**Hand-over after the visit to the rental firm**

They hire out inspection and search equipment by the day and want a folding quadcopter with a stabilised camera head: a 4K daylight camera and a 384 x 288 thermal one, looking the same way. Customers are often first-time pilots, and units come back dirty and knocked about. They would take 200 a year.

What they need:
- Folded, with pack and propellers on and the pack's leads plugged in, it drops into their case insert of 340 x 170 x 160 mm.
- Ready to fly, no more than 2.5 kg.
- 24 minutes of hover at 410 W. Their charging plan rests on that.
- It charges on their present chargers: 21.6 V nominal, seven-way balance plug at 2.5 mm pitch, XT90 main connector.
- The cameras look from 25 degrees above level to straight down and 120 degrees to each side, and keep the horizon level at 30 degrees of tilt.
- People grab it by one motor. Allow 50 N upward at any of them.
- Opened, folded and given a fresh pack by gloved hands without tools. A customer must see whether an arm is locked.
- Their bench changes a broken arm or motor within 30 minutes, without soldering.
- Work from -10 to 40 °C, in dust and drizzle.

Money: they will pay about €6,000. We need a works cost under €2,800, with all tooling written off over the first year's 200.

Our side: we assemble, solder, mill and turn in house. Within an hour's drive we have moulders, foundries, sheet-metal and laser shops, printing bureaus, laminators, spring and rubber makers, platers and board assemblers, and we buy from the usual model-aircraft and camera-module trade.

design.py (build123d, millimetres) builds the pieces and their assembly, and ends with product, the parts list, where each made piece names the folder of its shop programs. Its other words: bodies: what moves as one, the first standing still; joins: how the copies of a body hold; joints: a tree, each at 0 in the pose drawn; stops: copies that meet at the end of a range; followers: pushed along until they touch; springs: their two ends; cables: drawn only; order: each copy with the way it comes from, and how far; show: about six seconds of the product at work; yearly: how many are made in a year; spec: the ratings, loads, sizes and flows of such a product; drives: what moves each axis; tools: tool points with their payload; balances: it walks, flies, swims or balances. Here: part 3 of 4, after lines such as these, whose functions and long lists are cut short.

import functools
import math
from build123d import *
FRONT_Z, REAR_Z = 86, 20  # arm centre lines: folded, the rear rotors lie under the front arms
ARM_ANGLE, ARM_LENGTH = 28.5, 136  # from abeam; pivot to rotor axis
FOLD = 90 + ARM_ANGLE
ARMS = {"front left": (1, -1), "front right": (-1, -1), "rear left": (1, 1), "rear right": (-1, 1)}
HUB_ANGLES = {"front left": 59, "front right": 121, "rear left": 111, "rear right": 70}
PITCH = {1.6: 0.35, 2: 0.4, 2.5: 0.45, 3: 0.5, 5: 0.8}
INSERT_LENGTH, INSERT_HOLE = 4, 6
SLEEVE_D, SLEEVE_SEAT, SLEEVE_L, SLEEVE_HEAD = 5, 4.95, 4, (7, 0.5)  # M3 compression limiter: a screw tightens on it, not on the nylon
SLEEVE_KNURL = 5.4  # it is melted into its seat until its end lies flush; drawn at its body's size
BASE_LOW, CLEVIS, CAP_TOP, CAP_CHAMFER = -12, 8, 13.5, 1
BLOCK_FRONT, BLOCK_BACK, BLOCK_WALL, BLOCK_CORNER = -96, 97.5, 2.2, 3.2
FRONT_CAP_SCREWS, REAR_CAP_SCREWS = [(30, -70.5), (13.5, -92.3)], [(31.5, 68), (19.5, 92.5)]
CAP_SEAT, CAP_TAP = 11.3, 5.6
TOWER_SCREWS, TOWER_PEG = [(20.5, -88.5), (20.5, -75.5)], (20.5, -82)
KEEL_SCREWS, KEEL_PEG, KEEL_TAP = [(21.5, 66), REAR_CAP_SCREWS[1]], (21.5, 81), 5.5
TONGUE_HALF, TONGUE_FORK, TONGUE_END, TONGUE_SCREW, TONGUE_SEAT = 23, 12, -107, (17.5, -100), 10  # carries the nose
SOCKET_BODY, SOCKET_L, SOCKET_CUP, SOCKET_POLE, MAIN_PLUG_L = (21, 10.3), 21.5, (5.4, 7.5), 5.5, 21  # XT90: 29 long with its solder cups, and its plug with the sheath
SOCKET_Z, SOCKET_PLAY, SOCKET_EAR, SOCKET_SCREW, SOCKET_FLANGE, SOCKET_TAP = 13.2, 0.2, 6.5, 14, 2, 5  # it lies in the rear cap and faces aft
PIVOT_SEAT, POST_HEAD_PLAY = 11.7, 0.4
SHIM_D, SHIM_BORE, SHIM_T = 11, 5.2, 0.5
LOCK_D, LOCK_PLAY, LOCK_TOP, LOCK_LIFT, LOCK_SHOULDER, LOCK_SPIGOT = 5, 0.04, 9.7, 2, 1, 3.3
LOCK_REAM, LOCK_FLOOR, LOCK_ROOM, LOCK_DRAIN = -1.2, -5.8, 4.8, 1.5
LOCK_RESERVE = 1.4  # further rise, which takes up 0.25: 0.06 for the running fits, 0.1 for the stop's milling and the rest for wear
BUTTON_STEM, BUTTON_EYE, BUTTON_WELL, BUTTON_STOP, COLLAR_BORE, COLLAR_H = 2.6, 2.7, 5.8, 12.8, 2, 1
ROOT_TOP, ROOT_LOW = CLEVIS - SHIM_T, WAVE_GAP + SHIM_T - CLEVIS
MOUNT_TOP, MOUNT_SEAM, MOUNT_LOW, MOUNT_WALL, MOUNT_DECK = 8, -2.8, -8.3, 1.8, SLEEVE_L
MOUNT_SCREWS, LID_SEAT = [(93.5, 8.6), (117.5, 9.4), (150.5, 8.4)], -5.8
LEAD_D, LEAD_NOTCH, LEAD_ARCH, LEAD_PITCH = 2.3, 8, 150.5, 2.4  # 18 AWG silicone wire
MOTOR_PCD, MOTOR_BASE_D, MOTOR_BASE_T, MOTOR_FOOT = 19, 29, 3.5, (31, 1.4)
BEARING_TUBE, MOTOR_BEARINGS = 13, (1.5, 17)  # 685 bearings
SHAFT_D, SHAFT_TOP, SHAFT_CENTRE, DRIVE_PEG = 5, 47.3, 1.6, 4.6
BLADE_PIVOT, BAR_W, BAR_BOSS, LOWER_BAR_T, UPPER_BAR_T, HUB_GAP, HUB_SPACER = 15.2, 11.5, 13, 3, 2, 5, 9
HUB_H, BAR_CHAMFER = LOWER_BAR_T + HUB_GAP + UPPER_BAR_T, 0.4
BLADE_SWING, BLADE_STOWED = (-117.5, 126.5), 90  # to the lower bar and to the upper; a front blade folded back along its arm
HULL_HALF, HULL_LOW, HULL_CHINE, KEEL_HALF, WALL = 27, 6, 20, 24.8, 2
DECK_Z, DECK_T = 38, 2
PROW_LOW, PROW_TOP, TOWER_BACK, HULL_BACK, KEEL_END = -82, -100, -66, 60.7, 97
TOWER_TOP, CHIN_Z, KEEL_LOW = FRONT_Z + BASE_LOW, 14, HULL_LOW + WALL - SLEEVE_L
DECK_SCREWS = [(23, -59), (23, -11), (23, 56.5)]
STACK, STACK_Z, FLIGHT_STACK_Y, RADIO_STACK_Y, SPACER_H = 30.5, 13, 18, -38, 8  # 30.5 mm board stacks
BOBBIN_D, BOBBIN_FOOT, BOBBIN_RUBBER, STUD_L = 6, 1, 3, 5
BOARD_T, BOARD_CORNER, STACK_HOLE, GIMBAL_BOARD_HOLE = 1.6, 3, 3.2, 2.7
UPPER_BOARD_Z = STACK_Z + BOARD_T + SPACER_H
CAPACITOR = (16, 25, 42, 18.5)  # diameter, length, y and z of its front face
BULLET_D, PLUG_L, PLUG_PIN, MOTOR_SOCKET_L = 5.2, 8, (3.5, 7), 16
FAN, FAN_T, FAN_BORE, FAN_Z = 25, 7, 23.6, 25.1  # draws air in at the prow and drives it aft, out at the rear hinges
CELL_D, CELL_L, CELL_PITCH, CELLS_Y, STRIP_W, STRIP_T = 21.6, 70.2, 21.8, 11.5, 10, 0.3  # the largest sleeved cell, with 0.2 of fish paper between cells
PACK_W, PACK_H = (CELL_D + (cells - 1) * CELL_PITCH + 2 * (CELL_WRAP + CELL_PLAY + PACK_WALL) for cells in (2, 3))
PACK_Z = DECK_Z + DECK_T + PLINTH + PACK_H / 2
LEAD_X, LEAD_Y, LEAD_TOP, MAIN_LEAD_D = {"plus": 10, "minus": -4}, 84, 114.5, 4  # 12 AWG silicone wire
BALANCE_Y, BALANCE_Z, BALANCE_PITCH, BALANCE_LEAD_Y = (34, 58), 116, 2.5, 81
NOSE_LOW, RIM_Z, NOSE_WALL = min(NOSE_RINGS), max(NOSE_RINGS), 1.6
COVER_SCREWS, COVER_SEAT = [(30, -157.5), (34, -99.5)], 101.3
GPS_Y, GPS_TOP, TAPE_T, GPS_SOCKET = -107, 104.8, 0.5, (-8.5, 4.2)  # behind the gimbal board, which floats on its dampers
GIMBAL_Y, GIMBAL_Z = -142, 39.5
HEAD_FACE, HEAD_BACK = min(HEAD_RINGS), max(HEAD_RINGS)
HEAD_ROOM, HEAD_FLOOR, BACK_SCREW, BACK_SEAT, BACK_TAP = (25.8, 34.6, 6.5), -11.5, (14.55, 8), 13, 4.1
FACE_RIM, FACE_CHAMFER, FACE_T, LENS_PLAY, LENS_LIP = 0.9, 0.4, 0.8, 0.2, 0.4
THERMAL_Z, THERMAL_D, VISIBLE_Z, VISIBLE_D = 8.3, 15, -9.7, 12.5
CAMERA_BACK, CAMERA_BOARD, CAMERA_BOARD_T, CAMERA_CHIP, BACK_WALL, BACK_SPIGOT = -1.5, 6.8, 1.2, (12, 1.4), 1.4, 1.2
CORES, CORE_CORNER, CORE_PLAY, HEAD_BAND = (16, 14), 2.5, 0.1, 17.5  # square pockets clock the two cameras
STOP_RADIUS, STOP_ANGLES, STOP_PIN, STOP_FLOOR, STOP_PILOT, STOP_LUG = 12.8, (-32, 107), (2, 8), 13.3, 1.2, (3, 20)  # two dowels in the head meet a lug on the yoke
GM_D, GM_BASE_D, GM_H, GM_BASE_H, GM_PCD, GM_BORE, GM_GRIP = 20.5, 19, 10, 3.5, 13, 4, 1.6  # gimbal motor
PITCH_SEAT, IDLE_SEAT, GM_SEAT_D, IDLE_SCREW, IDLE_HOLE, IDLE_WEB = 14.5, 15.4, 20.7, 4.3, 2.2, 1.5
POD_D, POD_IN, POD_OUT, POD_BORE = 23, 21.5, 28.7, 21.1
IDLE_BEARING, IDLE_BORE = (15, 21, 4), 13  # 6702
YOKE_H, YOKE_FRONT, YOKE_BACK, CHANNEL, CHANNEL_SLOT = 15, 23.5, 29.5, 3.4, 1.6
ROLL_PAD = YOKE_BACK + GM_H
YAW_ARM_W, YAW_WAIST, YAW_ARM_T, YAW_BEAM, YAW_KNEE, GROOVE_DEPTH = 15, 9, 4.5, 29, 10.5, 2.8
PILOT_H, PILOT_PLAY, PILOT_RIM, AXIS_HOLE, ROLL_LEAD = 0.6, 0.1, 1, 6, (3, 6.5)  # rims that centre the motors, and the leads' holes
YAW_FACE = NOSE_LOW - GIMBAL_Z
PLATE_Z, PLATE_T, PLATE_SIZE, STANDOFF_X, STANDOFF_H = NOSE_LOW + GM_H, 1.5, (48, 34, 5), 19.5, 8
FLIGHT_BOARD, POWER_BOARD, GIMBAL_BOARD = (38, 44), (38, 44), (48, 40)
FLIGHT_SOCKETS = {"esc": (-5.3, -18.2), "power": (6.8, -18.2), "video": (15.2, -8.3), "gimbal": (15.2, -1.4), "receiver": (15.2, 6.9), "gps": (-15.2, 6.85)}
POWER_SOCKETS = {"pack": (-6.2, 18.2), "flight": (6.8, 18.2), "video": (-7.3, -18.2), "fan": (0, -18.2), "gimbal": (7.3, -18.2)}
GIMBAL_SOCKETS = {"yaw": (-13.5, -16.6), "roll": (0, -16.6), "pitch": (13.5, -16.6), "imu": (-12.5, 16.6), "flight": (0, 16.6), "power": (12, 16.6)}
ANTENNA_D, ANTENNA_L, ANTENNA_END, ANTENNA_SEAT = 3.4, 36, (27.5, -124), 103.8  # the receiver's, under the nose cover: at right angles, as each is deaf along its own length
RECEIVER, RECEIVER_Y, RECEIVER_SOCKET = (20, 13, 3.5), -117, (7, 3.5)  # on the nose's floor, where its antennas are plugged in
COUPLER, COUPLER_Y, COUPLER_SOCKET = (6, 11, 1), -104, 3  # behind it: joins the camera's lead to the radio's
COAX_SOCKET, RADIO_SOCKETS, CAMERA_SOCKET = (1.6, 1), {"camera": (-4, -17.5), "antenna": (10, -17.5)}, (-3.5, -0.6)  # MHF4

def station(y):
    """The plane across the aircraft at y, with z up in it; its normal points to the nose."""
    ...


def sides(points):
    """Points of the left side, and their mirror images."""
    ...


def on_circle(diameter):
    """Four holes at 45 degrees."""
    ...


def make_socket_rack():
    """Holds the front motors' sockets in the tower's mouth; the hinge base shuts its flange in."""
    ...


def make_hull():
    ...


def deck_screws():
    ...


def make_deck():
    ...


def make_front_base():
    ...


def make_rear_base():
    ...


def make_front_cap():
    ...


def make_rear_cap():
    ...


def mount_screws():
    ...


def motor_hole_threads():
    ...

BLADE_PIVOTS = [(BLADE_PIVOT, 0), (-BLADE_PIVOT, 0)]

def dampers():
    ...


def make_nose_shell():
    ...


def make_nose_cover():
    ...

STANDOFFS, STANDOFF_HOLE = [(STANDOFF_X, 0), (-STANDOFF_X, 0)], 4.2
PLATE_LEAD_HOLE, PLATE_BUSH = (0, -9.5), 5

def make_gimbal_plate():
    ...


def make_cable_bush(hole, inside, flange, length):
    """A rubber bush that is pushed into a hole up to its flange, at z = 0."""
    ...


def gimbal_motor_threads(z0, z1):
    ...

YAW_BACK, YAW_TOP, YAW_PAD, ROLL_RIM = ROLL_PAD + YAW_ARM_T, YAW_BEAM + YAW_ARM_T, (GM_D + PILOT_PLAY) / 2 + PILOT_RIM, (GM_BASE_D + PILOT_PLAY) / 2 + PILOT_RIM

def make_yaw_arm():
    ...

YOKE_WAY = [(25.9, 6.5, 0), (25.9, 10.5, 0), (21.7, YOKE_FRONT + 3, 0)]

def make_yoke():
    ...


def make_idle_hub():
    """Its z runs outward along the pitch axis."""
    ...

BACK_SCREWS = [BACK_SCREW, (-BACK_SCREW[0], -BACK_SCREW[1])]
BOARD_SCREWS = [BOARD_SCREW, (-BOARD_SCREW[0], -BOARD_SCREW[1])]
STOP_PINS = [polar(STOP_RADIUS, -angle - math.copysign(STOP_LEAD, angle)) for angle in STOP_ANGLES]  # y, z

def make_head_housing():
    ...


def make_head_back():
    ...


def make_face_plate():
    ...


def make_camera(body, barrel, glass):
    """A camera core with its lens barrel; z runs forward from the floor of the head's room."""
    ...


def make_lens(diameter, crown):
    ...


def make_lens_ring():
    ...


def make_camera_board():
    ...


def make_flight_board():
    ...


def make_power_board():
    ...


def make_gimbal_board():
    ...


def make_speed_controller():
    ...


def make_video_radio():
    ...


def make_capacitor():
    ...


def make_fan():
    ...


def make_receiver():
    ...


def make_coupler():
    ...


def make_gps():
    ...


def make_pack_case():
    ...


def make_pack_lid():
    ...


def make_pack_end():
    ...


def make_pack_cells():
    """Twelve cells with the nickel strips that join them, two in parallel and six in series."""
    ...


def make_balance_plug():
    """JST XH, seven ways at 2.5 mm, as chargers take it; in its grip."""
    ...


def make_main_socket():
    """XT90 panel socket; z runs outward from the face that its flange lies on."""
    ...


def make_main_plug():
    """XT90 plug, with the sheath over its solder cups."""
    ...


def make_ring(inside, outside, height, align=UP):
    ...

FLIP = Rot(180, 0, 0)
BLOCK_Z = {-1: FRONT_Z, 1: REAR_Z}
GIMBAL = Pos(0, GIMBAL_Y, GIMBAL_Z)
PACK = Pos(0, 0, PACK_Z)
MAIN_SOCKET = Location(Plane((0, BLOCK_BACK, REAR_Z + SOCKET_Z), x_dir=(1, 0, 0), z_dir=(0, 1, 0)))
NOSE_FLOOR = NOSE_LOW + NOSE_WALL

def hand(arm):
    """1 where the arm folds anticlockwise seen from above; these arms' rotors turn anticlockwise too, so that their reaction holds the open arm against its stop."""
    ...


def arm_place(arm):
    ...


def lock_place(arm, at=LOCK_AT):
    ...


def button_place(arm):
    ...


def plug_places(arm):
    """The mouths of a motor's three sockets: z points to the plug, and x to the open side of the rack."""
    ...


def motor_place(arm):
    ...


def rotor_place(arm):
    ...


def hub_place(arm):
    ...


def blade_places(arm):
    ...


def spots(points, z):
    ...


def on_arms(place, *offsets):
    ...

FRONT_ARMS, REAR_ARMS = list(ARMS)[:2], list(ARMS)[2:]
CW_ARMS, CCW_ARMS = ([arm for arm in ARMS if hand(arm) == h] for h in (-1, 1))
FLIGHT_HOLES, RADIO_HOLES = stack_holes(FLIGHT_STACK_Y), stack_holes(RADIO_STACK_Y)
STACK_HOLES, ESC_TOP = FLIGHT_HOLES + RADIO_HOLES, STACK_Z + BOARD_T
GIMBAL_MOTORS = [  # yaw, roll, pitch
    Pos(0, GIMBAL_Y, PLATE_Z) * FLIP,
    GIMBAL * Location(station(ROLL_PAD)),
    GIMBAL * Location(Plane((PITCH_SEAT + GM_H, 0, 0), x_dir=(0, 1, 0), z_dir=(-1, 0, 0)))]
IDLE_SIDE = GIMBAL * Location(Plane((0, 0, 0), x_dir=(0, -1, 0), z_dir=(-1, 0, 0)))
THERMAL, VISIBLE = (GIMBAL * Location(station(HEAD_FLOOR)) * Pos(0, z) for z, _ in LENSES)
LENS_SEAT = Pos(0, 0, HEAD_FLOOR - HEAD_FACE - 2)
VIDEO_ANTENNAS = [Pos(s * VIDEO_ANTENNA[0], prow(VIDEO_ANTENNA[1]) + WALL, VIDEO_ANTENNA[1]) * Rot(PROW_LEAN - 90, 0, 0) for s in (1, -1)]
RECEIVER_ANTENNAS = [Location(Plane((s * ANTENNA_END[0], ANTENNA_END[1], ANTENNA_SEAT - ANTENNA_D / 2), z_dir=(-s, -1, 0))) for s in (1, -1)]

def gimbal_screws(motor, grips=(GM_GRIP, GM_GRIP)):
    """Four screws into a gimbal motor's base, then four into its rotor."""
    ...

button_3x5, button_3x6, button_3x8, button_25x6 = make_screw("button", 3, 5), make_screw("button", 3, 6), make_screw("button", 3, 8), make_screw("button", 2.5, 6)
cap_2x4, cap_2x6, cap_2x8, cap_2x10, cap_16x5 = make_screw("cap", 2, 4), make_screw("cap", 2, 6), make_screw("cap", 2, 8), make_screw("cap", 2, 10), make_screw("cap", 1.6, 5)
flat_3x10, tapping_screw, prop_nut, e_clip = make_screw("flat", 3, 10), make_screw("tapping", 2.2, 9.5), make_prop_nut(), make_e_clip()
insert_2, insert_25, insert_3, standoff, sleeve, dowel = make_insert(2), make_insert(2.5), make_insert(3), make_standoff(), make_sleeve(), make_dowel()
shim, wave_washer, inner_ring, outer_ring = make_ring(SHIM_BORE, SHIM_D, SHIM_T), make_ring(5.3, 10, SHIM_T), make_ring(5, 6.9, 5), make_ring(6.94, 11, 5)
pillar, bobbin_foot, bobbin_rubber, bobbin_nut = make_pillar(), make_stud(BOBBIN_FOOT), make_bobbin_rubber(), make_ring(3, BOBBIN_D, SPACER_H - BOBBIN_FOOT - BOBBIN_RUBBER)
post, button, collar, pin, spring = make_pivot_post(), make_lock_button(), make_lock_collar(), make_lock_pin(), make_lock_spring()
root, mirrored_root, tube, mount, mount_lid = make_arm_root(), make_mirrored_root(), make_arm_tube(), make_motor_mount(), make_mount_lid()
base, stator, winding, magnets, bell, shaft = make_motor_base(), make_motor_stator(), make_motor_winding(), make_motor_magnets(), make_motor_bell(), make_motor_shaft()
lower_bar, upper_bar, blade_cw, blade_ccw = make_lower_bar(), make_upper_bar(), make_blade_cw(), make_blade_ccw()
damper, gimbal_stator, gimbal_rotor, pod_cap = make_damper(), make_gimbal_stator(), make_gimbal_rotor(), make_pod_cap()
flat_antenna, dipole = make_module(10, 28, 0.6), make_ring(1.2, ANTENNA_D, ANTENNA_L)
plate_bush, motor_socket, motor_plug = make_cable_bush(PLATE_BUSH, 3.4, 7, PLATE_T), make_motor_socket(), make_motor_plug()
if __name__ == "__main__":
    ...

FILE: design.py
    bearing_seats, yaw_screws = [Pos(0, 0, z) for z in MOTOR_BEARINGS], gimbal_screws(GIMBAL_MOTORS[0], (PLATE_T, YAW_FACE - YAW_BEAM))
    assembly = Compound(children=[
        Location() * make_hull(),  # Hull-1
        Pos(0, 0, DECK_Z) * make_deck(),  # Deck-1
        Pos(0, 0, FRONT_Z) * make_front_base(),  # Front hinge base-1
        Pos(0, 0, FRONT_Z) * make_front_cap(),  # Front hinge cap-1
        Pos(0, 0, REAR_Z) * make_rear_base(),  # Rear hinge base-1
        Pos(0, 0, REAR_Z) * make_rear_cap(),  # Rear hinge cap-1
        Location() * make_nose_shell(),  # Nose shell-1
        Location() * make_nose_cover(),  # Nose cover-1
        *[p * insert_3 for p in spots(sides(TOWER_SCREWS), TOWER_TOP) + spots(STACK_HOLES, STACK_Z)],  # Insert M3
        *[p * insert_25 for p in spots(sides(DECK_SCREWS), DECK_Z) + spots(sides([TONGUE_SCREW]), FRONT_Z + CLEVIS)],  # Insert M2.5
        *[p * insert_2 for p in spots(sides(COVER_SCREWS), RIM_Z)],  # Insert M2
        *[p * button_3x8 for p in spots(sides(TOWER_SCREWS), FRONT_Z - CLEVIS)],  # Tower screw, thread lock
        *[p * FLIP * sleeve for p in spots(sides(KEEL_SCREWS), KEEL_LOW)],  # Keel sleeve
        *[p * FLIP * button_3x8 for p in spots(sides(KEEL_SCREWS), KEEL_LOW - SLEEVE_HEAD[1])],  # Keel screw, thread lock
        *[p * button_25x6 for p in spots(deck_screws(), DECK_Z + DECK_T)],  # Deck screw, thread lock
        *[p * button_25x6 for p in spots(sides([TONGUE_SCREW]), FRONT_Z + TONGUE_SEAT)],  # Nose screw, thread lock
        *[p * cap_2x6 for p in spots(sides(COVER_SCREWS), COVER_SEAT)],  # Cover screw, thread lock
        *[p * cap_2x8 for p in spots(sides(FRONT_CAP_SCREWS), FRONT_Z + CAP_SEAT) + spots(sides(REAR_CAP_SCREWS), REAR_Z + CAP_SEAT)],  # Cap screw, thread lock
        *[p * post for p in on_arms(arm_place)],  # Pivot post
        *[p * button_3x6 for p in on_arms(arm_place, Pos(0, 0, PIVOT_SEAT))],  # Pivot screw, thread lock
        *[p * wave_washer for p in on_arms(arm_place, Pos(0, 0, -CLEVIS))],  # Hinge wave washer
        *[p * shim for p in on_arms(arm_place, Pos(0, 0, ROOT_LOW - SHIM_T), Pos(0, 0, ROOT_TOP))],  # Hinge washer
        *[p * button for p in on_arms(button_place)],  # Lock button
        *[p * collar for p in on_arms(button_place)],  # Lock collar
        *[p * pin for p in on_arms(lock_place)],  # Lock pin
        *[p * spring for p in on_arms(lock_place, Pos(0, 0, LOCK_FLOOR))],  # Lock spring
        *[arm_place(arm) * root for arm in CCW_ARMS],  # Arm root
        *[arm_place(arm) * mirrored_root for arm in CW_ARMS],  # Mirrored arm root
        *[p * tube for p in on_arms(arm_place)],  # Arm tube
        *[p * mount for p in on_arms(arm_place)],  # Motor mount
        *[p * mount_lid for p in on_arms(arm_place)],  # Mount lid
        *[p * FLIP * tapping_screw for p in on_arms(arm_place, *spots(mount_screws(), LID_SEAT))],  # Lid screw
        *[p * FLIP * sleeve for p in on_arms(motor_place, *spots(on_circle(MOTOR_PCD), -MOUNT_DECK))],  # Motor sleeve
        *[p * FLIP * button_3x8 for p in on_arms(motor_place, *spots(on_circle(MOTOR_PCD), -MOUNT_DECK - SLEEVE_HEAD[1]))],  # Motor screw, thread lock
        *[p * base for p in on_arms(motor_place)],  # Motor base
        *[p * stator for p in on_arms(motor_place)],  # Motor stator
        *[p * winding for p in on_arms(motor_place)],  # Motor winding
        *[p * outer_ring for p in on_arms(motor_place, *bearing_seats)],  # Motor bearing outer ring
        *[p * inner_ring for p in on_arms(rotor_place, *bearing_seats)],  # Motor bearing inner ring
        *[p * bell for p in on_arms(rotor_place)],  # Motor bell
        *[p * magnets for p in on_arms(rotor_place)],  # Motor magnets

        *[p * shaft for p in on_arms(rotor_place)],  # Motor shaft
        *[p * e_clip for p in on_arms(rotor_place, Pos(0, 0, MOTOR_BEARINGS[0] - 0.7))],  # Motor clip
        *[p * lower_bar for p in on_arms(hub_place)],  # Lower hub bar
        *[p * upper_bar for p in on_arms(hub_place)],  # Upper hub bar
        *[p * prop_nut for p in on_arms(hub_place, Pos(0, 0, HUB_H))],  # Hub nut
        *[p * flat_3x10 for p in on_arms(hub_place, *spots(BLADE_PIVOTS, HUB_H))],  # Blade screw, thread lock
        *[p * wave_washer for p in on_arms(hub_place, *spots(BLADE_PIVOTS, LOWER_BAR_T))],  # Blade wave washer
        *[p * shim for p in on_arms(hub_place, *spots(BLADE_PIVOTS, LOWER_BAR_T + HUB_GAP - SHIM_T))],  # Blade washer
        *[p * blade_cw for arm in CW_ARMS for p in blade_places(arm)],  # Propeller blade CW
        *[p * blade_ccw for arm in CCW_ARMS for p in blade_places(arm)],  # Propeller blade CCW
        *[p * damper for p in spots(dampers(), NOSE_LOW)],  # Damper
        Pos(0, GIMBAL_Y, PLATE_Z) * make_gimbal_plate(),  # Gimbal plate-1
        *[Pos(0, GIMBAL_Y) * p * plate_bush for p in spots([(0, 0), PLATE_LEAD_HOLE], PLATE_Z + PLATE_T)],  # Plate grommet
        *[Pos(0, GIMBAL_Y) * p * standoff for p in spots(STANDOFFS, PLATE_Z)],  # Standoff
        Pos(0, GIMBAL_Y, PLATE_Z + STANDOFF_H) * make_gimbal_board(),  # Gimbal board-1
        *[Pos(0, GIMBAL_Y) * p * button_25x6 for p in spots(STANDOFFS, PLATE_Z + STANDOFF_H + BOARD_T)],  # Board screw, thread lock
        *[p * gimbal_stator for p in GIMBAL_MOTORS],  # Gimbal motor stator
        *[p * gimbal_rotor for p in GIMBAL_MOTORS],  # Gimbal motor rotor
        *[p * cap_2x4 for p in yaw_screws[:4] + gimbal_screws(GIMBAL_MOTORS[1]) + gimbal_screws(GIMBAL_MOTORS[2])],  # Gimbal screw, thread lock
        *[p * cap_2x10 for p in yaw_screws[4:]],  # Yaw arm screw, thread lock
        GIMBAL * make_yaw_arm(),  # Yaw arm-1
        GIMBAL * make_yoke(),  # Yoke-1
        *[IDLE_SIDE * turn * Pos(0, 0, POD_OUT) * pod_cap for turn in (FLIP, Pos())],  # Pod cap
        IDLE_SIDE * make_idle_hub(),  # Idle hub-1
        *[IDLE_SIDE * Pos(0, s * IDLE_SCREW, IDLE_SEAT + IDLE_WEB) * cap_2x4 for s in (1, -1)],  # Idle hub screw, thread lock
        IDLE_SIDE * Pos(0, 0, IDLE_SEAT + IDLE_WEB) * make_cable_bush(GM_BORE, 2.8, 4.7, IDLE_SEAT + IDLE_WEB - HEAD_ROOM[0] / 2),  # Head grommet-1
        IDLE_SIDE * Pos(0, 0, POD_IN) * make_ring(IDLE_BEARING[0], 16.8, IDLE_BEARING[2]),  # Pitch bearing inner ring-1
        IDLE_SIDE * Pos(0, 0, POD_IN) * make_ring(16.84, *IDLE_BEARING[1:]),  # Pitch bearing outer ring-1
        GIMBAL * make_head_housing(),  # Head housing-1
        GIMBAL * make_head_back(),  # Head back-1
        *[GIMBAL * Pos(x, BACK_SEAT, z) * Rot(-90, 0, 0) * cap_16x5 for x, z in BACK_SCREWS],  # Head screw, thread lock
        GIMBAL * Location(station(HEAD_FACE + FACE_T)) * make_face_plate(),  # Face plate-1
        THERMAL * make_camera(CORES[0], THERMAL_D, 11.6),  # Thermal camera-1
        THERMAL * LENS_SEAT * make_lens(11.6, 1),  # Thermal camera lens-1
        VISIBLE * make_camera(CORES[1], VISIBLE_D, 9),  # Daylight camera-1
        VISIBLE * LENS_SEAT * make_lens_ring(),  # Daylight camera ring-1
        VISIBLE * LENS_SEAT * make_lens(4.4, 0.5),  # Daylight camera lens-1
        GIMBAL * Location(station(CAMERA_BOARD)) * make_camera_board(),  # Camera board-1
        *[GIMBAL * Pos(x, CAMERA_BOARD + CAMERA_BOARD_T, z) * Rot(-90, 0, 0) * cap_2x4 for x, z in BOARD_SCREWS],  # Camera board screw, thread lock
        *[GIMBAL * Pos(-STOP_FLOOR, y, z) * Rot(0, -90, 0) * dowel for y, z in STOP_PINS],  # Pitch stop pin
        Pos(0, FLIGHT_STACK_Y, STACK_Z) * make_speed_controller(),  # Speed controller-1
        Pos(0, FLIGHT_STACK_Y, UPPER_BOARD_Z) * make_flight_board(),  # Flight controller board-1
        Pos(0, RADIO_STACK_Y, STACK_Z) * make_video_radio(),  # Video radio-1
        Pos(0, RADIO_STACK_Y, UPPER_BOARD_Z) * make_power_board(),  # Power board-1
        *[p * bobbin_foot for p in spots(FLIGHT_HOLES, ESC_TOP)],  # Bobbin stud, thread lock
        *[p * bobbin_rubber for p in spots(FLIGHT_HOLES, ESC_TOP + BOBBIN_FOOT)],  # Bobbin rubber
        *[p * bobbin_nut for p in spots(FLIGHT_HOLES, ESC_TOP + BOBBIN_FOOT + BOBBIN_RUBBER)],  # Bobbin nut
        *[p * pillar for p in spots(RADIO_HOLES, ESC_TOP)],  # Stack pillar, thread lock
        *[p * button_3x5 for p in spots(STACK_HOLES, UPPER_BOARD_Z + BOARD_T)],  # Stack screw, thread lock
        Location() * make_socket_rack(),  # Socket rack-1
        *[p * motor_socket for arm in ARMS for p in plug_places(arm)],  # Motor socket
        *[p * motor_plug for arm in ARMS for p in plug_places(arm)],  # Motor plug
        Location(station(TOWER_BACK - WALL)) * Pos(0, FAN_Z) * make_fan(),  # Fan-1
        Location(station(CAPACITOR[2])) * Pos(0, CAPACITOR[3]) * make_capacitor(),  # Capacitor-1
        Pos(0, RECEIVER_Y, NOSE_FLOOR) * make_receiver(),  # Receiver-1
        Pos(0, COUPLER_Y, NOSE_FLOOR) * make_coupler(),  # Camera lead coupler-1
        Pos(0, GPS_Y, GPS_TOP) * make_gps(),  # Satellite module-1
        *[p * flat_antenna for p in VIDEO_ANTENNAS],  # Video antenna
        *[p * dipole for p in RECEIVER_ANTENNAS],  # Receiver antenna
        MAIN_SOCKET * make_main_socket(),  # Main socket-1
        *[MAIN_SOCKET * p * button_25x6 for p in spots(sides([(SOCKET_SCREW, 0)]), SOCKET_FLANGE)],  # Socket screw, thread lock
        MAIN_SOCKET * make_main_plug(),  # Main plug-1
        PACK * make_pack_case(),  # Pack case-1
        PACK * make_pack_lid(),  # Pack lid-1
        PACK * make_pack_end(),  # Pack end-1
        PACK * make_pack_cells(),  # Pack cells-1
        Pos(0, 0, BALANCE_Z) * make_balance_plug(),  # Balance plug-1
    ])


# ================================================================ cables
BLACK, RED = "black rubber", "#c8202c plastic"


def cable(diameter, finish, *runs, bend=3.2):
    """A cable along the corners of its runs (body, place, points), each corner bent to so many diameters. Corners of no body hang free."""
    stops = [(body, (place * Pos(*point)).position) for body, place, points in runs for point in points]
    ways = [(b - a).normalized() for (_, a), (_, b) in zip(stops, stops[1:])]
    through = [(*stops[0], ways[0])]
    for (body, corner), before, after in zip(stops[1:], ways, ways[1:]):
        reach = bend * diameter * math.tan(math.radians(before.get_angle(after)) / 2)
        through += [(body, corner - before * reach, before), (body, corner + after * reach, after)] if reach > 0.4 else [(body, corner, before + after)]
    through.append((*stops[-1], ways[-1]))
    through = [a for a, b in zip(through, [*through[1:], None]) if not b or (b[1] - a[1]).dot(a[2]) > 0.3]
    return {"d": diameter, "finish": finish, "through": [[body, [round(v, 2) for v in point], [round(v, 3) for v in way.normalized()]] for body, point, way in through if body]}


def fixed(*points):
    return "frame", Pos(), points


def free(*points):
    return None, Pos(), points


def sided(side, points):
    return [(side * x, y, z) for x, y, z in points]


BOARD_TOP, GIMBAL_BOARD_TOP = UPPER_BOARD_Z + BOARD_T, PLATE_Z + STANDOFF_H + BOARD_T
IN_SOCKET, UNDER_BOARD = GIMBAL_BOARD_TOP + 2, GIMBAL_BOARD_TOP - 5.3
TOWER_LANE_Y, GATE_Z, NOTCH_X, TAIL_X, THIN_LEAD = -85.6, FRONT_Z, 16.5, 22.3, 1.2  # seven cores of 32 AWG make 1.2
LOW_GATE_Z, ON_COAX = FRONT_Z - 4.5, COAX_SOCKET[1] + 0.5


def motor_lead(arm, k):
    """One phase (k = -1, 0, 1): over the end of the mount, through tube and root, round the outside of the post and on to its plug.
    Folding draws 10 mm out of the bow that it makes in the hinge block."""
    (side, end), h = ARMS[arm], hand(arm)
    y, z, arch = LEAD_PITCH * k * h, LEAD_PITCH * k, LEAD_ARCH + 7
    in_arm = [(ARM_LENGTH + 11.2, y, MOUNT_TOP + 2.1), (arch, y, MOUNT_TOP + 2.1), (arch, y, -4.1), (143, y, -4.1), (128, y, 0.5), (105, y, 0.5),
              (70, h * (0.6 + 1.7 * k), 1.7 * k), (42, h * 1.3, z), (17, h * 1.3, z), (-1, -h * 4.5, z)]
    z += BLOCK_Z[end]
    plug = (plug_places(arm)[k + 1] * Pos(0, 0, PLUG_L)).position
    x, y, pin = abs(plug.X), plug.Y, plug.Z
    if end < 0:
        top, lane = FRONT_Z + 9.3, -78.3 + 4.6 * k
        bow = [(29, -80.5 + 2.5 * k, z), (19.8 - abs(k), lane, top), (x, y, top)]
    else:
        bow = [(24, 88, z), (13.5, 88, z), (13.5, y + 8.6, (z + pin) / 2), (x, y + 4.1, pin)]
    return cable(LEAD_D, BLACK, (f"{arm} arm", arm_place(arm), in_arm), free((side * 34.5, end * 82.4, z)), fixed(*sided(side, [*bow, (x, y, pin)])), bend=3)


def phase_tail(arm, k):
    """From a motor's socket to its pad on the speed controller."""
    side, end = ARMS[arm]
    socket = (plug_places(arm)[k + 1] * Pos(0, 0, -MOTOR_SOCKET_L)).position
    x, y, z = abs(socket.X), socket.Y, socket.Z
    pad, low = FLIGHT_STACK_Y + end * (6.4 - 3.3 * k), ESC_TOP + 4 + LEAD_PITCH * k
    if end < 0:
        lane, slot = -78 + 2.6 * k, low + 4
        way = [(x, y, z - 5 - 5 * max(k, 0)), (TAIL_X, lane, 41), (TAIL_X, lane, slot), (TAIL_X, -14, slot), (21, -1, low), (21, pad - 5 - k, low)]
    else:
        way = [(x, pad + 3.2, max(z, ESC_TOP + 1.4))]
    return cable(LEAD_D, BLACK, fixed(*sided(side, [(x, y, z), *way, (19.8, pad, ESC_TOP + 1.1)])))


def antenna_lead(side):
    """From the receiver, up the side of the nose, to the outer end of an antenna under the cover."""
    (x, y), (end_x, end_y) = RECEIVER_SOCKET, ANTENNA_END
    y, low, high = RECEIVER_Y + y, NOSE_FLOOR + RECEIVER[2] + ON_COAX, ANTENNA_SEAT - ANTENNA_D / 2
    return cable(1, BLACK, fixed(*sided(side, [(x, y, low), (30, y, low), (30, y, high), (end_x + 3.5, end_y + 3.5, high), (end_x, end_y, high)])))


def flight_socket(name, height):
    x, y = FLIGHT_SOCKETS[name]
    return [(x, FLIGHT_STACK_Y + y, BOARD_TOP + 0.3), (x, FLIGHT_STACK_Y + y, height)]


def power_socket(name, height):
    x, y = POWER_SOCKETS[name]
    return [(x, RADIO_STACK_Y + y, BOARD_TOP + 0.3), (x, RADIO_STACK_Y + y, height)]


def past_the_fan(side, z):
    """Through the bulkhead's notch, and up beside the fan."""
    y = z - 113
    return sided(side, [(NOTCH_X, -63, z), (NOTCH_X, y, z), (NOTCH_X, y, z + 8)])


def up_the_tower(x, z, gate=GATE_Z):
    """Ahead of the socket rack, and out through the front block's gate."""
    return [(x, TOWER_LANE_Y, z), (x, TOWER_LANE_Y, gate), (x, BLOCK_FRONT - 2, gate)]


def into_gimbal_socket(name):
    x, y = GIMBAL_SOCKETS[name]
    return [(x, -115, IN_SOCKET), (x, GIMBAL_Y + y, IN_SOCKET)]


def round_the_edge(name):
    """From a socket of the gimbal board to the room under it."""
    x, y = GIMBAL_SOCKETS[name]
    out = GIMBAL_Y + math.copysign(GIMBAL_BOARD[1] / 2 + 4.5, y)
    return [(x, GIMBAL_Y + y, IN_SOCKET), (x, out, IN_SOCKET), (x, out, UNDER_BOARD)]


def gimbal_cable(start, x, s, goal):
    """Through the hollow yaw motor and along the yaw arm to the roll motor, or on through that and the yoke. x, s: its place in the bundle.
    Its crimped contacts, or the camera lead's 2 mm plug, are threaded through the motors' straight bores; the contacts are then clipped into their housing."""
    top, back = YAW_TOP - GROOVE_DEPTH / 2 + s, YAW_BACK - GROOVE_DEPTH / 2 + s
    runs = [fixed(*start, (x, GIMBAL_Y + s, UNDER_BOARD), (x, GIMBAL_Y + s, PLATE_Z - 2))]
    in_arm = [(x, s, YAW_FACE + 0.5), (x, s, top), (x, 34, top), (x, 37.6 + s, 29.4 + s / 2), (x, back, YAW_KNEE + 0.5)]
    if goal == "roll":
        return cable(THIN_LEAD, BLACK, *runs, ("gimbal yaw", GIMBAL, [*in_arm, (0, back, ROLL_LEAD[1] + 1), (0, ROLL_PAD, ROLL_LEAD[1] - 0.5)]), bend=3)
    runs.append(("gimbal yaw", GIMBAL, [*in_arm, (x, back, -s), (x, ROLL_PAD - 2, -s)]))
    mouth, bend, bar = YOKE_WAY
    if goal == "pitch":
        return cable(THIN_LEAD, BLACK, *runs, ("gimbal roll", GIMBAL, [(x, YOKE_BACK + 1, -s), (x, bar[1], -s), bar, bend, (PITCH_SEAT + GM_H + 0.55, mouth[1] + 0.8, 0)]), bend=3)
    out = -mouth[0] - 0.7
    runs.append(("gimbal roll", GIMBAL, [(x, YOKE_BACK + 1, -s), (x, bar[1], -s), (-bar[0], bar[1], -s), (out, bend[1], -s), (out, 0, -s), (-POD_IN - 1, 0, -s)]))
    x, y = (CAMERA_SOCKET[0], CAMERA_BOARD - COAX_SOCKET[1]) if goal == "camera" else (-6, CAMERA_BOARD)
    return cable(THIN_LEAD, BLACK, *runs, ("gimbal pitch", GIMBAL, [(-IDLE_SEAT + 2, 0, -s), (x, 0, -s), (x, y, -s)]), bend=3)


def cables():
    pack_top, socket_z, plug_end = PACK_Z + PACK_H / 2, REAR_Z + SOCKET_Z, BLOCK_BACK + SOCKET_FLANGE + MAIN_PLUG_L
    radio_front, radio_back, esc_front, on_radio = RADIO_STACK_Y - 18, RADIO_STACK_Y + 18, FLIGHT_STACK_Y - 20, ESC_TOP + ON_COAX
    found = [lead(arm, k) for lead in (motor_lead, phase_tail) for arm in ARMS for k in (-1, 0, 1)] + [antenna_lead(s) for s in (1, -1)]
    for k in range(7):
        x = (k - 3) * BALANCE_PITCH
        on_cells = PACK_Z + CELL_PITCH + math.sqrt((CELL_D / 2) ** 2 - (CELL_PITCH / 2 - abs(x) - 0.6) ** 2)  # their runs on to each group are left out
        found.append(cable(1.3, BLACK if k else RED, fixed((x, BALANCE_LEAD_Y, on_cells), (x, BALANCE_LEAD_Y, BALANCE_Z), (x, BALANCE_Y[1], BALANCE_Z))))
    for s, colour, name in ((1, RED, "plus"), (-1, BLACK, "minus")):
        x, pole = LEAD_X[name], s * SOCKET_POLE
        arch = [(x, LEAD_Y, pack_top - 3), (x, LEAD_Y, LEAD_TOP), (x, LEAD_Y + 12, LEAD_TOP), (x, LEAD_Y + 12, 92), (pole - 6, plug_end + 8, 52), (pole, plug_end + 8, socket_z), (pole, plug_end, socket_z)]
        found.append(cable(MAIN_LEAD_D, colour, fixed(*arch), bend=1.5))  # fine-stranded silicone wire
        cup = BLOCK_BACK + SOCKET_FLANGE - SOCKET_L - SOCKET_CUP[1]
        feed = [(pole, cup, socket_z), (pole, cup - 5.5, socket_z), (s * 12, 46, ESC_TOP + 2.2), (s * 9, FLIGHT_STACK_Y + 18.5, ESC_TOP + 2)]
        found.append(cable(MAIN_LEAD_D, colour, fixed(*feed), bend=3))
        found.append(cable(0.8, colour, fixed((s * 3.7, CAPACITOR[2], CAPACITOR[3]), (s * 3.7, CAPACITOR[2] - 2, CAPACITOR[3]), (s * 5, FLIGHT_STACK_Y + 19, ESC_TOP + 0.4))))
        x, y = POWER_SOCKETS["pack"][0] - 2 * s, RADIO_STACK_Y + POWER_SOCKETS["pack"][1]
        found.append(cable(1.2, colour, fixed((x - 3, esc_front, ESC_TOP + 0.6), (x - 3, -11, ESC_TOP + 0.6), (x - 3, -11, 32), (x, y, 32), (x, y, BOARD_TOP + 0.3))))
        x, y = POWER_SOCKETS["fan"][0] + s / 2, RADIO_STACK_Y + POWER_SOCKETS["fan"][1]
        found.append(cable(0.8, colour, fixed((x, y, BOARD_TOP + 0.3), (x, y, 33.9 + s / 2), (-15.6, -60, 33.9 + s / 2), (-15.6, -71.5, 33.9 + s / 2), (-FAN / 2, -71.5, 33.9 + s / 2))))
        (x, y), antenna = RADIO_SOCKETS["antenna"], (VIDEO_ANTENNAS[s < 0] * Pos(0, 12, 1.1)).position
        found.append(cable(1, BLACK, fixed(*sided(s, [(x, RADIO_STACK_Y + y, on_radio), (x, -61, on_radio), (19, -62, on_radio), (19, -78, on_radio), (12, -80.5, 24)]), tuple(antenna))))
    esc_x, video_x = FLIGHT_SOCKETS["esc"][0], POWER_SOCKETS["video"][0]
    found += [cable(1.5, BLACK, fixed(*points), bend=3) for points in (
        [*flight_socket("esc", 32), (esc_x, -10.2, 32), (0, -10.2, ESC_TOP + 1.5), (0, esc_front - 0.6, ESC_TOP + 1.5)],
        [*power_socket("flight", 32), *flight_socket("power", 32)[::-1]],
        [*power_socket("video", 31), (video_x, -65.2, 31), (video_x, -65.2, ESC_TOP + 0.8), (video_x, radio_front, ESC_TOP + 0.8)],
        [*flight_socket("video", 30), (10, -10, 30), (10, -10, ESC_TOP + 0.8), (10, radio_back, ESC_TOP + 0.8)],
        [*flight_socket("receiver", 34), (12, 5, 34), (12, -52, 34), *past_the_fan(1, 34), *up_the_tower(4.4, 50, LOW_GATE_Z), (4.4, -106, NOSE_FLOOR + 2), (4.4, RECEIVER_Y + RECEIVER[1] / 2, NOSE_FLOOR + 2)],
        [*flight_socket("gps", 32), (-NOTCH_X, 10, 32), *past_the_fan(-1, 32), *up_the_tower(-4.4, 48), (GPS_SOCKET[0], GPS_Y, GATE_Z), (GPS_SOCKET[0], GPS_Y, GPS_TOP - 5 - GPS_SOCKET[1])],
        [*flight_socket("gimbal", 32), (NOTCH_X, 5, 32), *past_the_fan(1, 32), (3, -82.5, 45), *up_the_tower(0, 52), *into_gimbal_socket("flight")],
        [*power_socket("gimbal", 30), *past_the_fan(1, 30), *up_the_tower(2.2, 42), *into_gimbal_socket("power")])]
    x, y = PLATE_LEAD_HOLE
    found.append(cable(THIN_LEAD, BLACK, fixed(*round_the_edge("yaw"), (GIMBAL_SOCKETS["yaw"][0], GIMBAL_Y - 19, UNDER_BOARD), (x, GIMBAL_Y + y + 1, UNDER_BOARD), (x, GIMBAL_Y + y + 1, PLATE_Z)), bend=3))
    (x, y), on_coupler = RADIO_SOCKETS["camera"], NOSE_FLOOR + COUPLER[2] + ON_COAX
    found.append(cable(THIN_LEAD, BLACK, fixed((x, RADIO_STACK_Y + y, on_radio), (x, -62.5, on_radio + 2), (-19, -62.5, on_radio + 2), (-19, -80, on_radio + 2), (-19, -84, 36),
                                               *up_the_tower(-2.2, 43, LOW_GATE_Z), (0, COUPLER_Y + COUPLER_SOCKET, on_coupler)), bend=3))
    video = [(0, COUPLER_Y - COUPLER_SOCKET, on_coupler), (0, -110, on_coupler + 3), (-2.5, -118, UNDER_BOARD + 2), (-2.5, -125, UNDER_BOARD)]  # with a bow, as the gimbal floats
    place = THIN_LEAD / 2
    return found + [
        gimbal_cable([*round_the_edge("roll"), (0, GIMBAL_Y - 18, UNDER_BOARD), (2.5, GIMBAL_Y - 9, UNDER_BOARD)], place, -place, "roll"),
        gimbal_cable([*round_the_edge("pitch"), (10, GIMBAL_Y + place, UNDER_BOARD)], place, place, "pitch"),
        gimbal_cable([*round_the_edge("imu"), (-10, GIMBAL_Y - place, UNDER_BOARD)], -place, -place, "head"),
        gimbal_cable(video, -place, place, "camera")]


# ================================================================ the product
def copies(name, *numbers):
    return [f"{name}-{n}" for n in numbers]


def several(name, count, group=1):
    """The group-th run of count copies."""
    return copies(name, *range((group - 1) * count + 1, group * count + 1))


def made(folder, material, finish, **more):
    return {"folder": folder, "material": material, "finish": finish, **more}


def bought(name, material, finish, grams, **more):
    return {"bought": name, "material": material, "finish": finish, "grams": grams, **more}


def thread(male, size, start, end):
    return {"male": male, "d": size, "pitch": PITCH[size], "from": [0, 0, start], "to": [0, 0, end]}


def point(place, x=0, y=0, z=0):
    return list((place * Pos(x, y, z)).position)


def put(names, way, travel):
    return {"put": [names] if isinstance(names, str) else names, "from": list(way), "travel": travel}


ABOVE, BELOW, AHEAD, BEHIND, LEFT, RIGHT = (0, 0, 1), (0, 0, -1), (0, -1, 0), (0, 1, 0), (1, 0, 0), (-1, 0, 0)
MOTOR = "brushless outrunner motor 2814, 900 rpm/V, 25 V, 24 A lasting, 48 A and 0.5 N m peak, sensorless, N42SH magnets, 0.2 mm laminations"
GIMBAL_MOTOR = "brushless gimbal motor 1603, 12 V 0.5 A, hollow shaft, with its bearings and a Hall angle encoder"
BLADE = "folding propeller blade 10 x 4.5, carbon-filled nylon, 15,000 rpm, sold in balanced pairs"
BOBBIN, MOTOR_PLUG = "rubber bobbin mount 6 x 8, M3 male and female", "3.5 mm gold bullet {} in a shrink sleeve of its phase's colour, 60 A"
PACK_NAME = "Li-ion battery block 6S2P, 21.6 V 9 Ah, 90 A, with protection board and thermistor"
THERMAL_NAME, DAYLIGHT_NAME = "thermal camera core 384 x 288 with lens, 5 V 0.5 W", "4K camera module with lens, 5 V 0.8 W"
ALLOY, BLACK_ALLOY, NYLON, STEEL = "aluminium 6061-T6", "#232326 anodised aluminium", "#202022 plastic", "stainless steel 303"
SHEET_ALLOY, GREY_ALLOY, GIMBAL_GREY = "aluminium 5052-H32", "#4a4a4e anodised aluminium", "#4a4a4e paint"

pieces = {
    "Hull": made("hull", "PA12", NYLON),
    "Deck": made("deck", ALLOY, BLACK_ALLOY),
    "Front hinge base": made("front_base", ALLOY, BLACK_ALLOY),
    "Front hinge cap": made("front_cap", ALLOY, BLACK_ALLOY),
    "Rear hinge base": made("rear_base", ALLOY, BLACK_ALLOY),
    "Rear hinge cap": made("rear_cap", ALLOY, BLACK_ALLOY),
    "Nose shell": made("nose_shell", "PA12", NYLON),
    "Nose cover": made("nose_cover", "PA12", NYLON),
    "Socket rack": made("socket_rack", "PA12", NYLON),
    "Pivot post": made("pivot_post", STEEL, "stainless steel"),
    "Lock button": made("lock_button", STEEL, "stainless steel"),
    "Lock collar": made("lock_collar", STEEL, "stainless steel"),
    "Lock pin": made("lock_pin", STEEL, "stainless steel"),
    "Lock spring": made("lock_spring", "stainless steel 304", "stainless steel"),
    "Arm root": made("arm_root", ALLOY, BLACK_ALLOY),
    "Mirrored arm root": made("mirrored_root", ALLOY, BLACK_ALLOY),
    "Motor mount": made("motor_mount", "PA12", NYLON),
    "Mount lid": made("mount_lid", "PA12", NYLON),
    "Lower hub bar": made("lower_bar", ALLOY, BLACK_ALLOY),
    "Upper hub bar": made("upper_bar", ALLOY, BLACK_ALLOY),
    "Pack case": made("pack_case", "PA12", "#2e2e31 plastic"),
    "Pack lid": made("pack_lid", "PA12", "#2e2e31 plastic"),
    "Gimbal plate": made("gimbal_plate", SHEET_ALLOY, "aluminium"),
    "Yaw arm": made("yaw_arm", ALLOY, GREY_ALLOY),
    "Yoke": made("yoke", "PA12", GIMBAL_GREY),
    "Pod cap": made("pod_cap", ALLOY, GREY_ALLOY),
    "Idle hub": made("idle_hub", ALLOY, GREY_ALLOY),
    "Head housing": made("head_housing", ALLOY, BLACK_ALLOY),
    "Head back": made("head_back", "PA12", NYLON),
    "Face plate": made("face_plate", SHEET_ALLOY, "#38383b anodised aluminium"),
    "Flight controller board": made("flight_board", "FR4", "green"),
    "Power board": made("power_board", "FR4", "green"),
    "Gimbal board": made("gimbal_board", "FR4", "green"),
    "Arm tube": bought("woven carbon fibre square tube 12 x 12 x 1, cut to length", "carbon fibre", "#262628 plastic", 6.3),
    **{f"Propeller blade {turn}": bought(f"{BLADE}, {turn}", "carbon-filled nylon", "#2c2c2e plastic", 3.5) for turn in ("CW", "CCW")},
    "Motor base": bought(MOTOR, "aluminium", BLACK_ALLOY, 8, threads=motor_hole_threads()),
    "Motor stator": bought(MOTOR, "electrical steel", "steel", 29),
    "Motor winding": bought(MOTOR, "copper", "#3a2820 paint", 26),
    "Motor bearing outer ring": bought(MOTOR, "steel", "steel", 1.3),
    "Motor bearing inner ring": bought(MOTOR, "steel", "steel", 0.6),
    "Motor bell": bought(MOTOR, "steel", "#3e3e42 anodised aluminium", 19),
    "Motor magnets": bought(MOTOR, "neodymium", "nickel", 12),
    "Motor shaft": bought(MOTOR, "steel", "steel", 7, threads=[thread(True, SHAFT_D, SHAFT_TOP, SHAFT_TOP - 11)]),
    "Motor clip": bought(MOTOR, "steel", "blackened steel", 0.2),
    "Hub nut": bought("flange lock nut with nylon insert, DIN 6926 M5", "steel", "#55555a steel", 2, threads=[thread(False, SHAFT_D, 0, 5.2)]),
    "Hinge washer": bought("acetal shim washer 5.2 x 11 x 0.5", "acetal (POM)", "black plastic", 0.05),
    "Blade washer": bought("acetal shim washer 5.2 x 11 x 0.5", "acetal (POM)", "black plastic", 0.05),
    "Blade wave washer": bought("light wave spring washer 5.3 x 10, 0.1 thick, 1.2 high when free, 5 N at 0.5", "stainless spring steel 301", "stainless steel", 0.05),  # drawn flat, as it is pressed
    "Damper": bought("silicone gimbal damper ball, 5 mm necks", "silicone", "black rubber", 0.6),
    "Plate grommet": bought("rubber cable bush for a 5 mm hole, 3.4 bore", "rubber EPDM", "black rubber", 0.05),
    "Head grommet": bought("rubber cable bush for a 4 mm hole, 2.8 bore", "rubber EPDM", "black rubber", 0.05),
    "Gimbal motor stator": bought(GIMBAL_MOTOR, "aluminium", BLACK_ALLOY, 6.5, threads=gimbal_motor_threads(0, 3.2)),
    "Gimbal motor rotor": bought(GIMBAL_MOTOR, "aluminium", GREY_ALLOY, 5, threads=gimbal_motor_threads(GM_H, GM_H - 3.1)),
    "Pitch bearing inner ring": bought("ball bearing 6702 ZZ, 15 x 21 x 4", "steel", "steel", 1.2),
    "Pitch bearing outer ring": bought("ball bearing 6702 ZZ, 15 x 21 x 4", "steel", "steel", 2.1),
    "Thermal camera": bought(THERMAL_NAME, "aluminium", "#505054 anodised aluminium", 8),
    "Thermal camera lens": bought(THERMAL_NAME, "germanium", "#2b2940 chrome", 0.8),
    "Daylight camera": bought(DAYLIGHT_NAME, "aluminium", "#3c3c40 anodised aluminium", 5),
    "Daylight camera ring": bought(DAYLIGHT_NAME, "aluminium", "#8a3550 anodised aluminium", 0.2),
    "Daylight camera lens": bought(DAYLIGHT_NAME, "glass", "#101018 chrome", 0.1),
    "Camera board": bought("dual camera interface board with IMU, 5 V 0.5 W", "FR4", "green", 2.5),
    "Speed controller": bought("four-in-one brushless speed controller, 6S 25 V, 60 A a channel, coated, 30.5 mm stack", "FR4", "#16161a plastic", 17),
    "Video radio": bought("digital video radio 5.8 GHz with 64 GB recorder and USB-C, 12 V 4 W, two camera inputs, coated, 30.5 mm stack", "aluminium", "aluminium", 20),
    "Bobbin stud, thread lock": bought(BOBBIN, "steel", "zinc steel", 0.45, threads=[thread(True, 3, 0, -STUD_L)]),
    "Bobbin rubber": bought(BOBBIN, "rubber NBR", "black rubber", 0.1),
    "Bobbin nut": bought(BOBBIN, "steel", "zinc steel", 0.65, threads=[thread(False, 3, SPACER_H - BOBBIN_FOOT - BOBBIN_RUBBER, 0)]),
    "Stack pillar, thread lock": bought("hexagon pillar M3 x 8, male and female", "aluminium", "aluminium", 0.55, threads=[thread(True, 3, 0, -STUD_L), thread(False, 3, SPACER_H, SPACER_H - STUD_L)]),
    "Fan": bought("fan 25 x 25 x 7, 12 V 0.6 W, 1 l/s, coated", "PBT-GF30", "black plastic", 5),
    "Motor socket": bought(MOTOR_PLUG.format("socket"), "brass", "#b02020 plastic", 1),
    "Motor plug": bought(MOTOR_PLUG.format("plug"), "brass", "#b02020 plastic", 0.9),
    "Capacitor": bought("electrolytic capacitor 1000 uF 50 V, 16 x 25", "aluminium", "#1c2440 plastic", 7.5),
    "Receiver": bought("radio control receiver 2.4 GHz, two antennas, 5 V 0.5 W", "FR4", "#16161a plastic", 2),
    "Camera lead coupler": bought("coaxial coupler board with two MHF4 sockets", "FR4", "green", 0.2),
    "Satellite module": bought("satellite receiver with patch antenna and compass, 5 V 0.2 W", "ceramic", "#b8a890 plastic", 8),
    "Video antenna": bought("adhesive flat antenna 5.8 GHz", "PET", "black plastic", 0.5),
    "Receiver antenna": bought("sleeve dipole antenna 2.4 GHz", "brass", "brass", 1),

    "Main socket": bought("XT90 panel socket, 90 A", "PA6", "#e0b020 plastic", 8),
    "Main plug": bought("XT90 plug with sheath, 90 A", "PA6", "#e0b020 plastic", 7.5),
    "Pack end": bought(PACK_NAME, "foam", "#2e2e31 plastic", 12),
    "Pack cells": bought(PACK_NAME, "steel", "#3d7a52 plastic", 12 * 69 + 9),
    "Balance plug": bought(PACK_NAME, "PA6", "white plastic", 1.5),
    "Standoff": {"bought": "STANDOFF M2.5x8"},
    "Hinge wave washer": {"bought": "DIN137 M5"},
    "Pitch stop pin": {"bought": "ISO2338 2x8"},
    **{name: bought(f"headed heat-set compression limiter for M3, 3.4 x 5 x 4, knurled to {SLEEVE_KNURL}", "stainless steel 303", "stainless steel", 0.45) for name in ("Keel sleeve", "Motor sleeve")},
    **{f"Insert M{size}": {"bought": f"INSERT M{size}x{INSERT_LENGTH}"} for size in (2, 2.5, 3)},
    **{name: {"bought": standard, "finish": "blackened steel"} for standard, names in {
        "ISO7380 M3x6": ["Pivot screw, thread lock"], "ISO7380 M3x8": ["Tower screw, thread lock", "Keel screw, thread lock", "Motor screw, thread lock"], "ISO7380 M3x5": ["Stack screw, thread lock"],
        "ISO7380 M2.5x6": ["Deck screw, thread lock", "Nose screw, thread lock", "Board screw, thread lock", "Socket screw, thread lock"], "ISO10642 M3x10": ["Blade screw, thread lock"], "TAPPING 2.2x9.5": ["Lid screw"],
        "ISO4762 M2x4": ["Gimbal screw, thread lock", "Idle hub screw, thread lock", "Camera board screw, thread lock"], "ISO4762 M2x10": ["Yaw arm screw, thread lock"],
        "ISO4762 M2x6": ["Cover screw, thread lock"], "ISO4762 M2x8": ["Cap screw, thread lock"], "ISO4762 M1.6x5": ["Head screw, thread lock"]}.items() for name in names},
}


def stowed(arm, turns=0):
    """A front hub turned across its arm, and both blades swung back along it; a rear hub turned in line with its arm, and its blades left spread."""
    swing = BLADE_STOWED if arm in FRONT_ARMS else 0
    turn = (arm_place(arm).orientation.Z - HUB_ANGLES[arm] + swing + 90) % 180 - 90
    return {f"{arm} rotor": 360 * turns + hand(arm) * turn, f"{arm} blade 1": swing, f"{arm} blade 2": -swing}


bodies, joins, joints, stops, followers, springs, drives, arm_steps, propeller_steps = {"frame": ["Hull-1"]}, [], [], [], [], [], [], [], []
for n, arm in enumerate(ARMS, 1):
    h, front = hand(arm), arm in FRONT_ARMS
    tube, mount, button, collar, pin, spring, lower_bar, upper_bar = (
        f"{name}-{n}" for name in ("Arm tube", "Motor mount", "Lock button", "Lock collar", "Lock pin", "Lock spring", "Lower hub bar", "Upper hub bar"))
    block, cap = (f"{'Front' if front else 'Rear'} hinge {part}-1" for part in ("base", "cap"))
    lid, of_hand = f"Mount lid-{n}", (CCW_ARMS if h > 0 else CW_ARMS).index(arm) + 1
    root, blades = (f"Arm root-{of_hand}", several("Propeller blade CCW", 2, of_hand)) if h > 0 else (f"Mirrored arm root-{of_hand}", several("Propeller blade CW", 2, of_hand))
    standing = [f"Motor {part}-{n}" for part in ("base", "stator", "winding")] + several("Motor bearing outer ring", 2, n)
    turning = [f"Motor {part}-{n}" for part in ("bell", "magnets", "shaft", "clip")] + several("Motor bearing inner ring", 2, n)
    motor_screws, lid_screws, blade_screws = several("Motor screw, thread lock", 4, n), several("Lid screw", 6, n), several("Blade screw, thread lock", 2, n)
    sleeves, washers, wave_washers = several("Motor sleeve", 4, n), several("Blade washer", 2, n), several("Blade wave washer", 2, n)
    outward = Vector(point(arm_place(arm), 1)) - arm_place(arm).position
    bodies[f"{arm} arm"] = [root, tube, mount, lid, *standing, *sleeves, *motor_screws, *lid_screws]
    bodies[f"{arm} lock"] = [pin]
    bodies[f"{arm} button"] = [button, collar]
    bodies[f"{arm} rotor"] = [*turning, lower_bar, upper_bar, f"Hub nut-{n}", *blade_screws, *washers, *wave_washers]
    joins += [[tube, root, "glue"], [tube, mount, "glue"], [f"Pivot post-{n}", block, "press"], [collar, button, "press"], *[[s, mount, "press"] for s in sleeves]]
    for socket, plug in zip(several("Motor socket", 3, n), several("Motor plug", 3, n)):
        joins += [[socket, "Socket rack-1" if front else "Hull-1", "glue"], [plug, socket, "press"]]
    joints += [
        {"name": f"{arm} button", "type": "slide", "on": "frame", "moves": f"{arm} button", "at": point(button_place(arm), z=BUTTON_STOP), "axis": BELOW, "range": [-LOCK_RESERVE, LOCK_LIFT]},
        {"name": f"{arm} fold", "type": "hinge", "on": "frame", "moves": f"{arm} arm", "at": point(arm_place(arm)), "axis": [0, 0, h], "range": [0, FOLD],
         "after": {f"{arm} button": LOCK_LIFT, **stowed(arm)}, "holds_by": [pin, cap]},
        {"name": f"{arm} lock", "type": "slide", "on": f"{arm} arm", "moves": f"{arm} lock", "at": point(lock_place(arm), z=LOCK_SHOULDER), "axis": BELOW, "range": [0, LOCK_LIFT]},
        {"name": f"{arm} rotor", "type": "hinge", "on": f"{arm} arm", "moves": f"{arm} rotor", "at": point(motor_place(arm)), "axis": [0, 0, h]}]
    followers.append({"joint": f"{arm} lock", "between": [pin, button, collar, cap], "toward": -1})
    for k, (blade, place, wave_washer) in enumerate(zip(blades, blade_places(arm), wave_washers), 1):
        bodies[f"{arm} blade {k}"] = [blade]
        joints.append({"name": f"{arm} blade {k}", "type": "hinge", "on": f"{arm} rotor", "moves": f"{arm} blade {k}", "at": point(place), "axis": [0, 0, h], "range": BLADE_SWING,
                       "holds_by": [wave_washer, blade]})  # 6 N mm of friction keeps it stowed, and spinning spreads it
        stops += [{"joint": f"{arm} blade {k}", "at": angle, "between": [blade, bar]} for angle, bar in zip(BLADE_SWING, (lower_bar, upper_bar))]
    stops += [{"joint": f"{arm} fold", "at": angle, "between": [root, block]} for angle in (0, FOLD)]
    stops += [{"joint": f"{arm} lock", "at": 0, "between": [pin, cap]}, {"joint": f"{arm} lock", "at": LOCK_LIFT, "between": [pin, root]}]
    stops += [{"joint": f"{arm} button", "at": -LOCK_RESERVE, "between": [collar, cap]}, {"joint": f"{arm} button", "at": LOCK_LIFT, "between": [button, cap]}]
    springs.append({"copy": spring, "from": [f"{arm} arm", point(lock_place(arm), z=LOCK_FLOOR)], "to": [f"{arm} lock", point(lock_place(arm), z=LOCK_SHOULDER)]})
    drives.append({"joint": f"{arm} rotor", "by": [f"Motor stator-{n}", f"Motor magnets-{n}"], "rated": 0.25, "peak": 0.5, "speed": 13000 * 6})
    arm_steps += [
        {"group": f"{arm} mount", "steps": [{"put": [mount]}, put(sleeves, BELOW, 14), put(standing + turning, ABOVE, 10), put(motor_screws, BELOW, 20)]},
        {"group": f"{arm} arm", "steps": [{"put": [tube]}, put(root, -outward, 25), put(f"@{arm} mount", ABOVE, 15), put(lid, BELOW, 10), put(lid_screws, BELOW, 15),
                                          put(spring, ABOVE, 15), put(pin, ABOVE, 13)]}]
    propeller_steps += [
        {"group": f"{arm} propeller", "steps": [{"put": [upper_bar]}, put(washers, BELOW, 8), put(blades, BELOW, 12), put(wave_washers, BELOW, 5), put(lower_bar, BELOW, 5), put(blade_screws, ABOVE, 12)]},
        put(f"@{arm} propeller", ABOVE, 22), put(f"Hub nut-{n}", ABOVE, 12)]

yaw_base, roll_base, roll_rotor, pitch_base, pitch_rotor = (several("Gimbal screw, thread lock", 4, k) for k in range(1, 6))
yaw_rotor, board_screws, stop_pins = several("Yaw arm screw, thread lock", 4), several("Camera board screw, thread lock", 2), several("Pitch stop pin", 2)
NOSE_MODULES = ["Receiver-1", "Camera lead coupler-1"]
THERMAL_COPIES, DAYLIGHT_COPIES = ["Thermal camera-1", "Thermal camera lens-1"], ["Daylight camera-1", "Daylight camera ring-1", "Daylight camera lens-1"]
bodies["gimbal yaw"] = ["Yaw arm-1", "Gimbal motor rotor-1", "Gimbal motor stator-2", *yaw_rotor, *roll_base]
bodies["gimbal roll"] = ["Yoke-1", "Gimbal motor rotor-2", "Gimbal motor stator-3", *roll_rotor, *pitch_base, *several("Pod cap", 2), "Pitch bearing outer ring-1"]
bodies["gimbal pitch"] = ["Head housing-1", "Gimbal motor rotor-3", *pitch_rotor, "Idle hub-1", *several("Idle hub screw, thread lock", 2), "Pitch bearing inner ring-1", "Head back-1",
                          *several("Head screw, thread lock", 2), "Face plate-1", *THERMAL_COPIES, *DAYLIGHT_COPIES, "Camera board-1", *board_screws, *stop_pins, "Head grommet-1"]
for n, (name, on, axis, travel) in enumerate((("gimbal yaw", "frame", ABOVE, [-150, 150]), ("gimbal roll", "gimbal yaw", BEHIND, [-40, 40]), ("gimbal pitch", "gimbal roll", LEFT, [-30, 105])), 1):
    joints.append({"name": name, "type": "hinge", "on": on, "moves": name, "at": point(GIMBAL), "axis": axis, "range": travel})
    drives.append({"joint": name, "by": [f"Gimbal motor stator-{n}", f"Gimbal motor rotor-{n}"], "rated": 0.006, "peak": 0.015, "speed": 120})  # ungeared, at 1 W and at its full 6 W; the head asks 0.0025 N m

# The inserts and the sleeves are set with heat
joins += [[part, "Hull-1", "press"] for part in several("Insert M3", 12) + several("Insert M2.5", 6) + several("Keel sleeve", 4)]
joins += [[insert, "Nose shell-1", "press"] for insert in several("Insert M2", 4) + copies("Insert M2.5", 7, 8)]
joins += [[damper, holder, "snap"] for damper in several("Damper", 4) for holder in ("Nose shell-1", "Gimbal plate-1")]
joins += [[part, "Gimbal plate-1", "press"] for part in several("Standoff", 2) + several("Plate grommet", 2)]
# Receiver, coupler, video antennas and satellite module are stuck on with foam tape; the receiver's antennas are bedded in silicone
joins += [[part, "Hull-1", "glue"] for part in ("Capacitor-1", "Fan-1", *several("Video antenna", 2))] + [[part, "Nose shell-1", "glue"] for part in NOSE_MODULES]
joins += [[part, "Yoke-1", "glue"] for part in several("Pod cap", 2)]
joins += [[part, "Head housing-1", "glue"] for part in ("Face plate-1", "Thermal camera-1", "Daylight camera-1")] + [[part, "Head housing-1", "press"] for part in stop_pins]
joins += [["Thermal camera lens-1", "Thermal camera-1", "glue"], ["Daylight camera ring-1", "Daylight camera-1", "glue"], ["Daylight camera lens-1", "Daylight camera-1", "glue"]]
joins += [*[[part, "Nose cover-1", "glue"] for part in ("Satellite module-1", *several("Receiver antenna", 2))], ["Pack end-1", "Pack case-1", "glue"], ["Pack lid-1", "Pack case-1", "glue"],
          ["Pitch bearing outer ring-1", "Yoke-1", "glue"], ["Pitch bearing inner ring-1", "Idle hub-1", "press"], ["Head grommet-1", "Idle hub-1", "press"]]
# The pack comes off by hand: pull the plug, lift the latch's tab and slide it back. The plugs hold by their sprung contacts
joins += [["Pack case-1", "Deck-1", "snap"], ["Main plug-1", "Main socket-1", "press"]]


def hinge_steps(end, first, plug_path, *in_cap):
    """A hinge block's base has its posts; washers and arms follow from above, the motors are plugged in, and the cap with its buttons closes it."""
    arms, pair, block = list(ARMS)[first - 1:first + 1], (first, first + 1), (first + 1) // 2
    return [put(copies("Hinge wave washer", *pair), ABOVE, 25), put(copies("Hinge washer", *[2 * n - 1 for n in pair]), ABOVE, 25), *[put(f"@{arm} arm", ABOVE, 25) for arm in arms],
            put(copies("Hinge washer", *[2 * n for n in pair]), ABOVE, 8), {"put": several("Motor plug", 6, block), "path": plug_path},
            {"group": f"{end} cap", "steps": [{"put": [f"{end} hinge cap-1"]}, put(copies("Lock button", *pair), ABOVE, 12), put(copies("Lock collar", *pair), BELOW, 6), *in_cap]}, put(f"@{end} cap", ABOVE, 14),
            put(several("Cap screw, thread lock", 4, block), ABOVE, 20), put(copies("Pivot screw, thread lock", *pair), ABOVE, 12)]


# An arm's glue sets on a jig that holds the root's top face parallel to the tube's, and then to the motor's seat, within 0.2 degrees.
# The speed controller's tails, with their sockets, the main socket and the capacitor, are soldered on the bench; in the hull, leads are only plugged.
# The radio's coaxial leads are plugged in before the power board covers it.
# The front tails and the nose's leads go singly through the bulkhead and up the open tower, where the rack is filled; the nose's leads then hang out of the gate.
# With the cover off, all that joins the nose is plugged from above: camera lead, gimbal board, receiver with its antennas, and satellite module.
order = [
    *arm_steps,
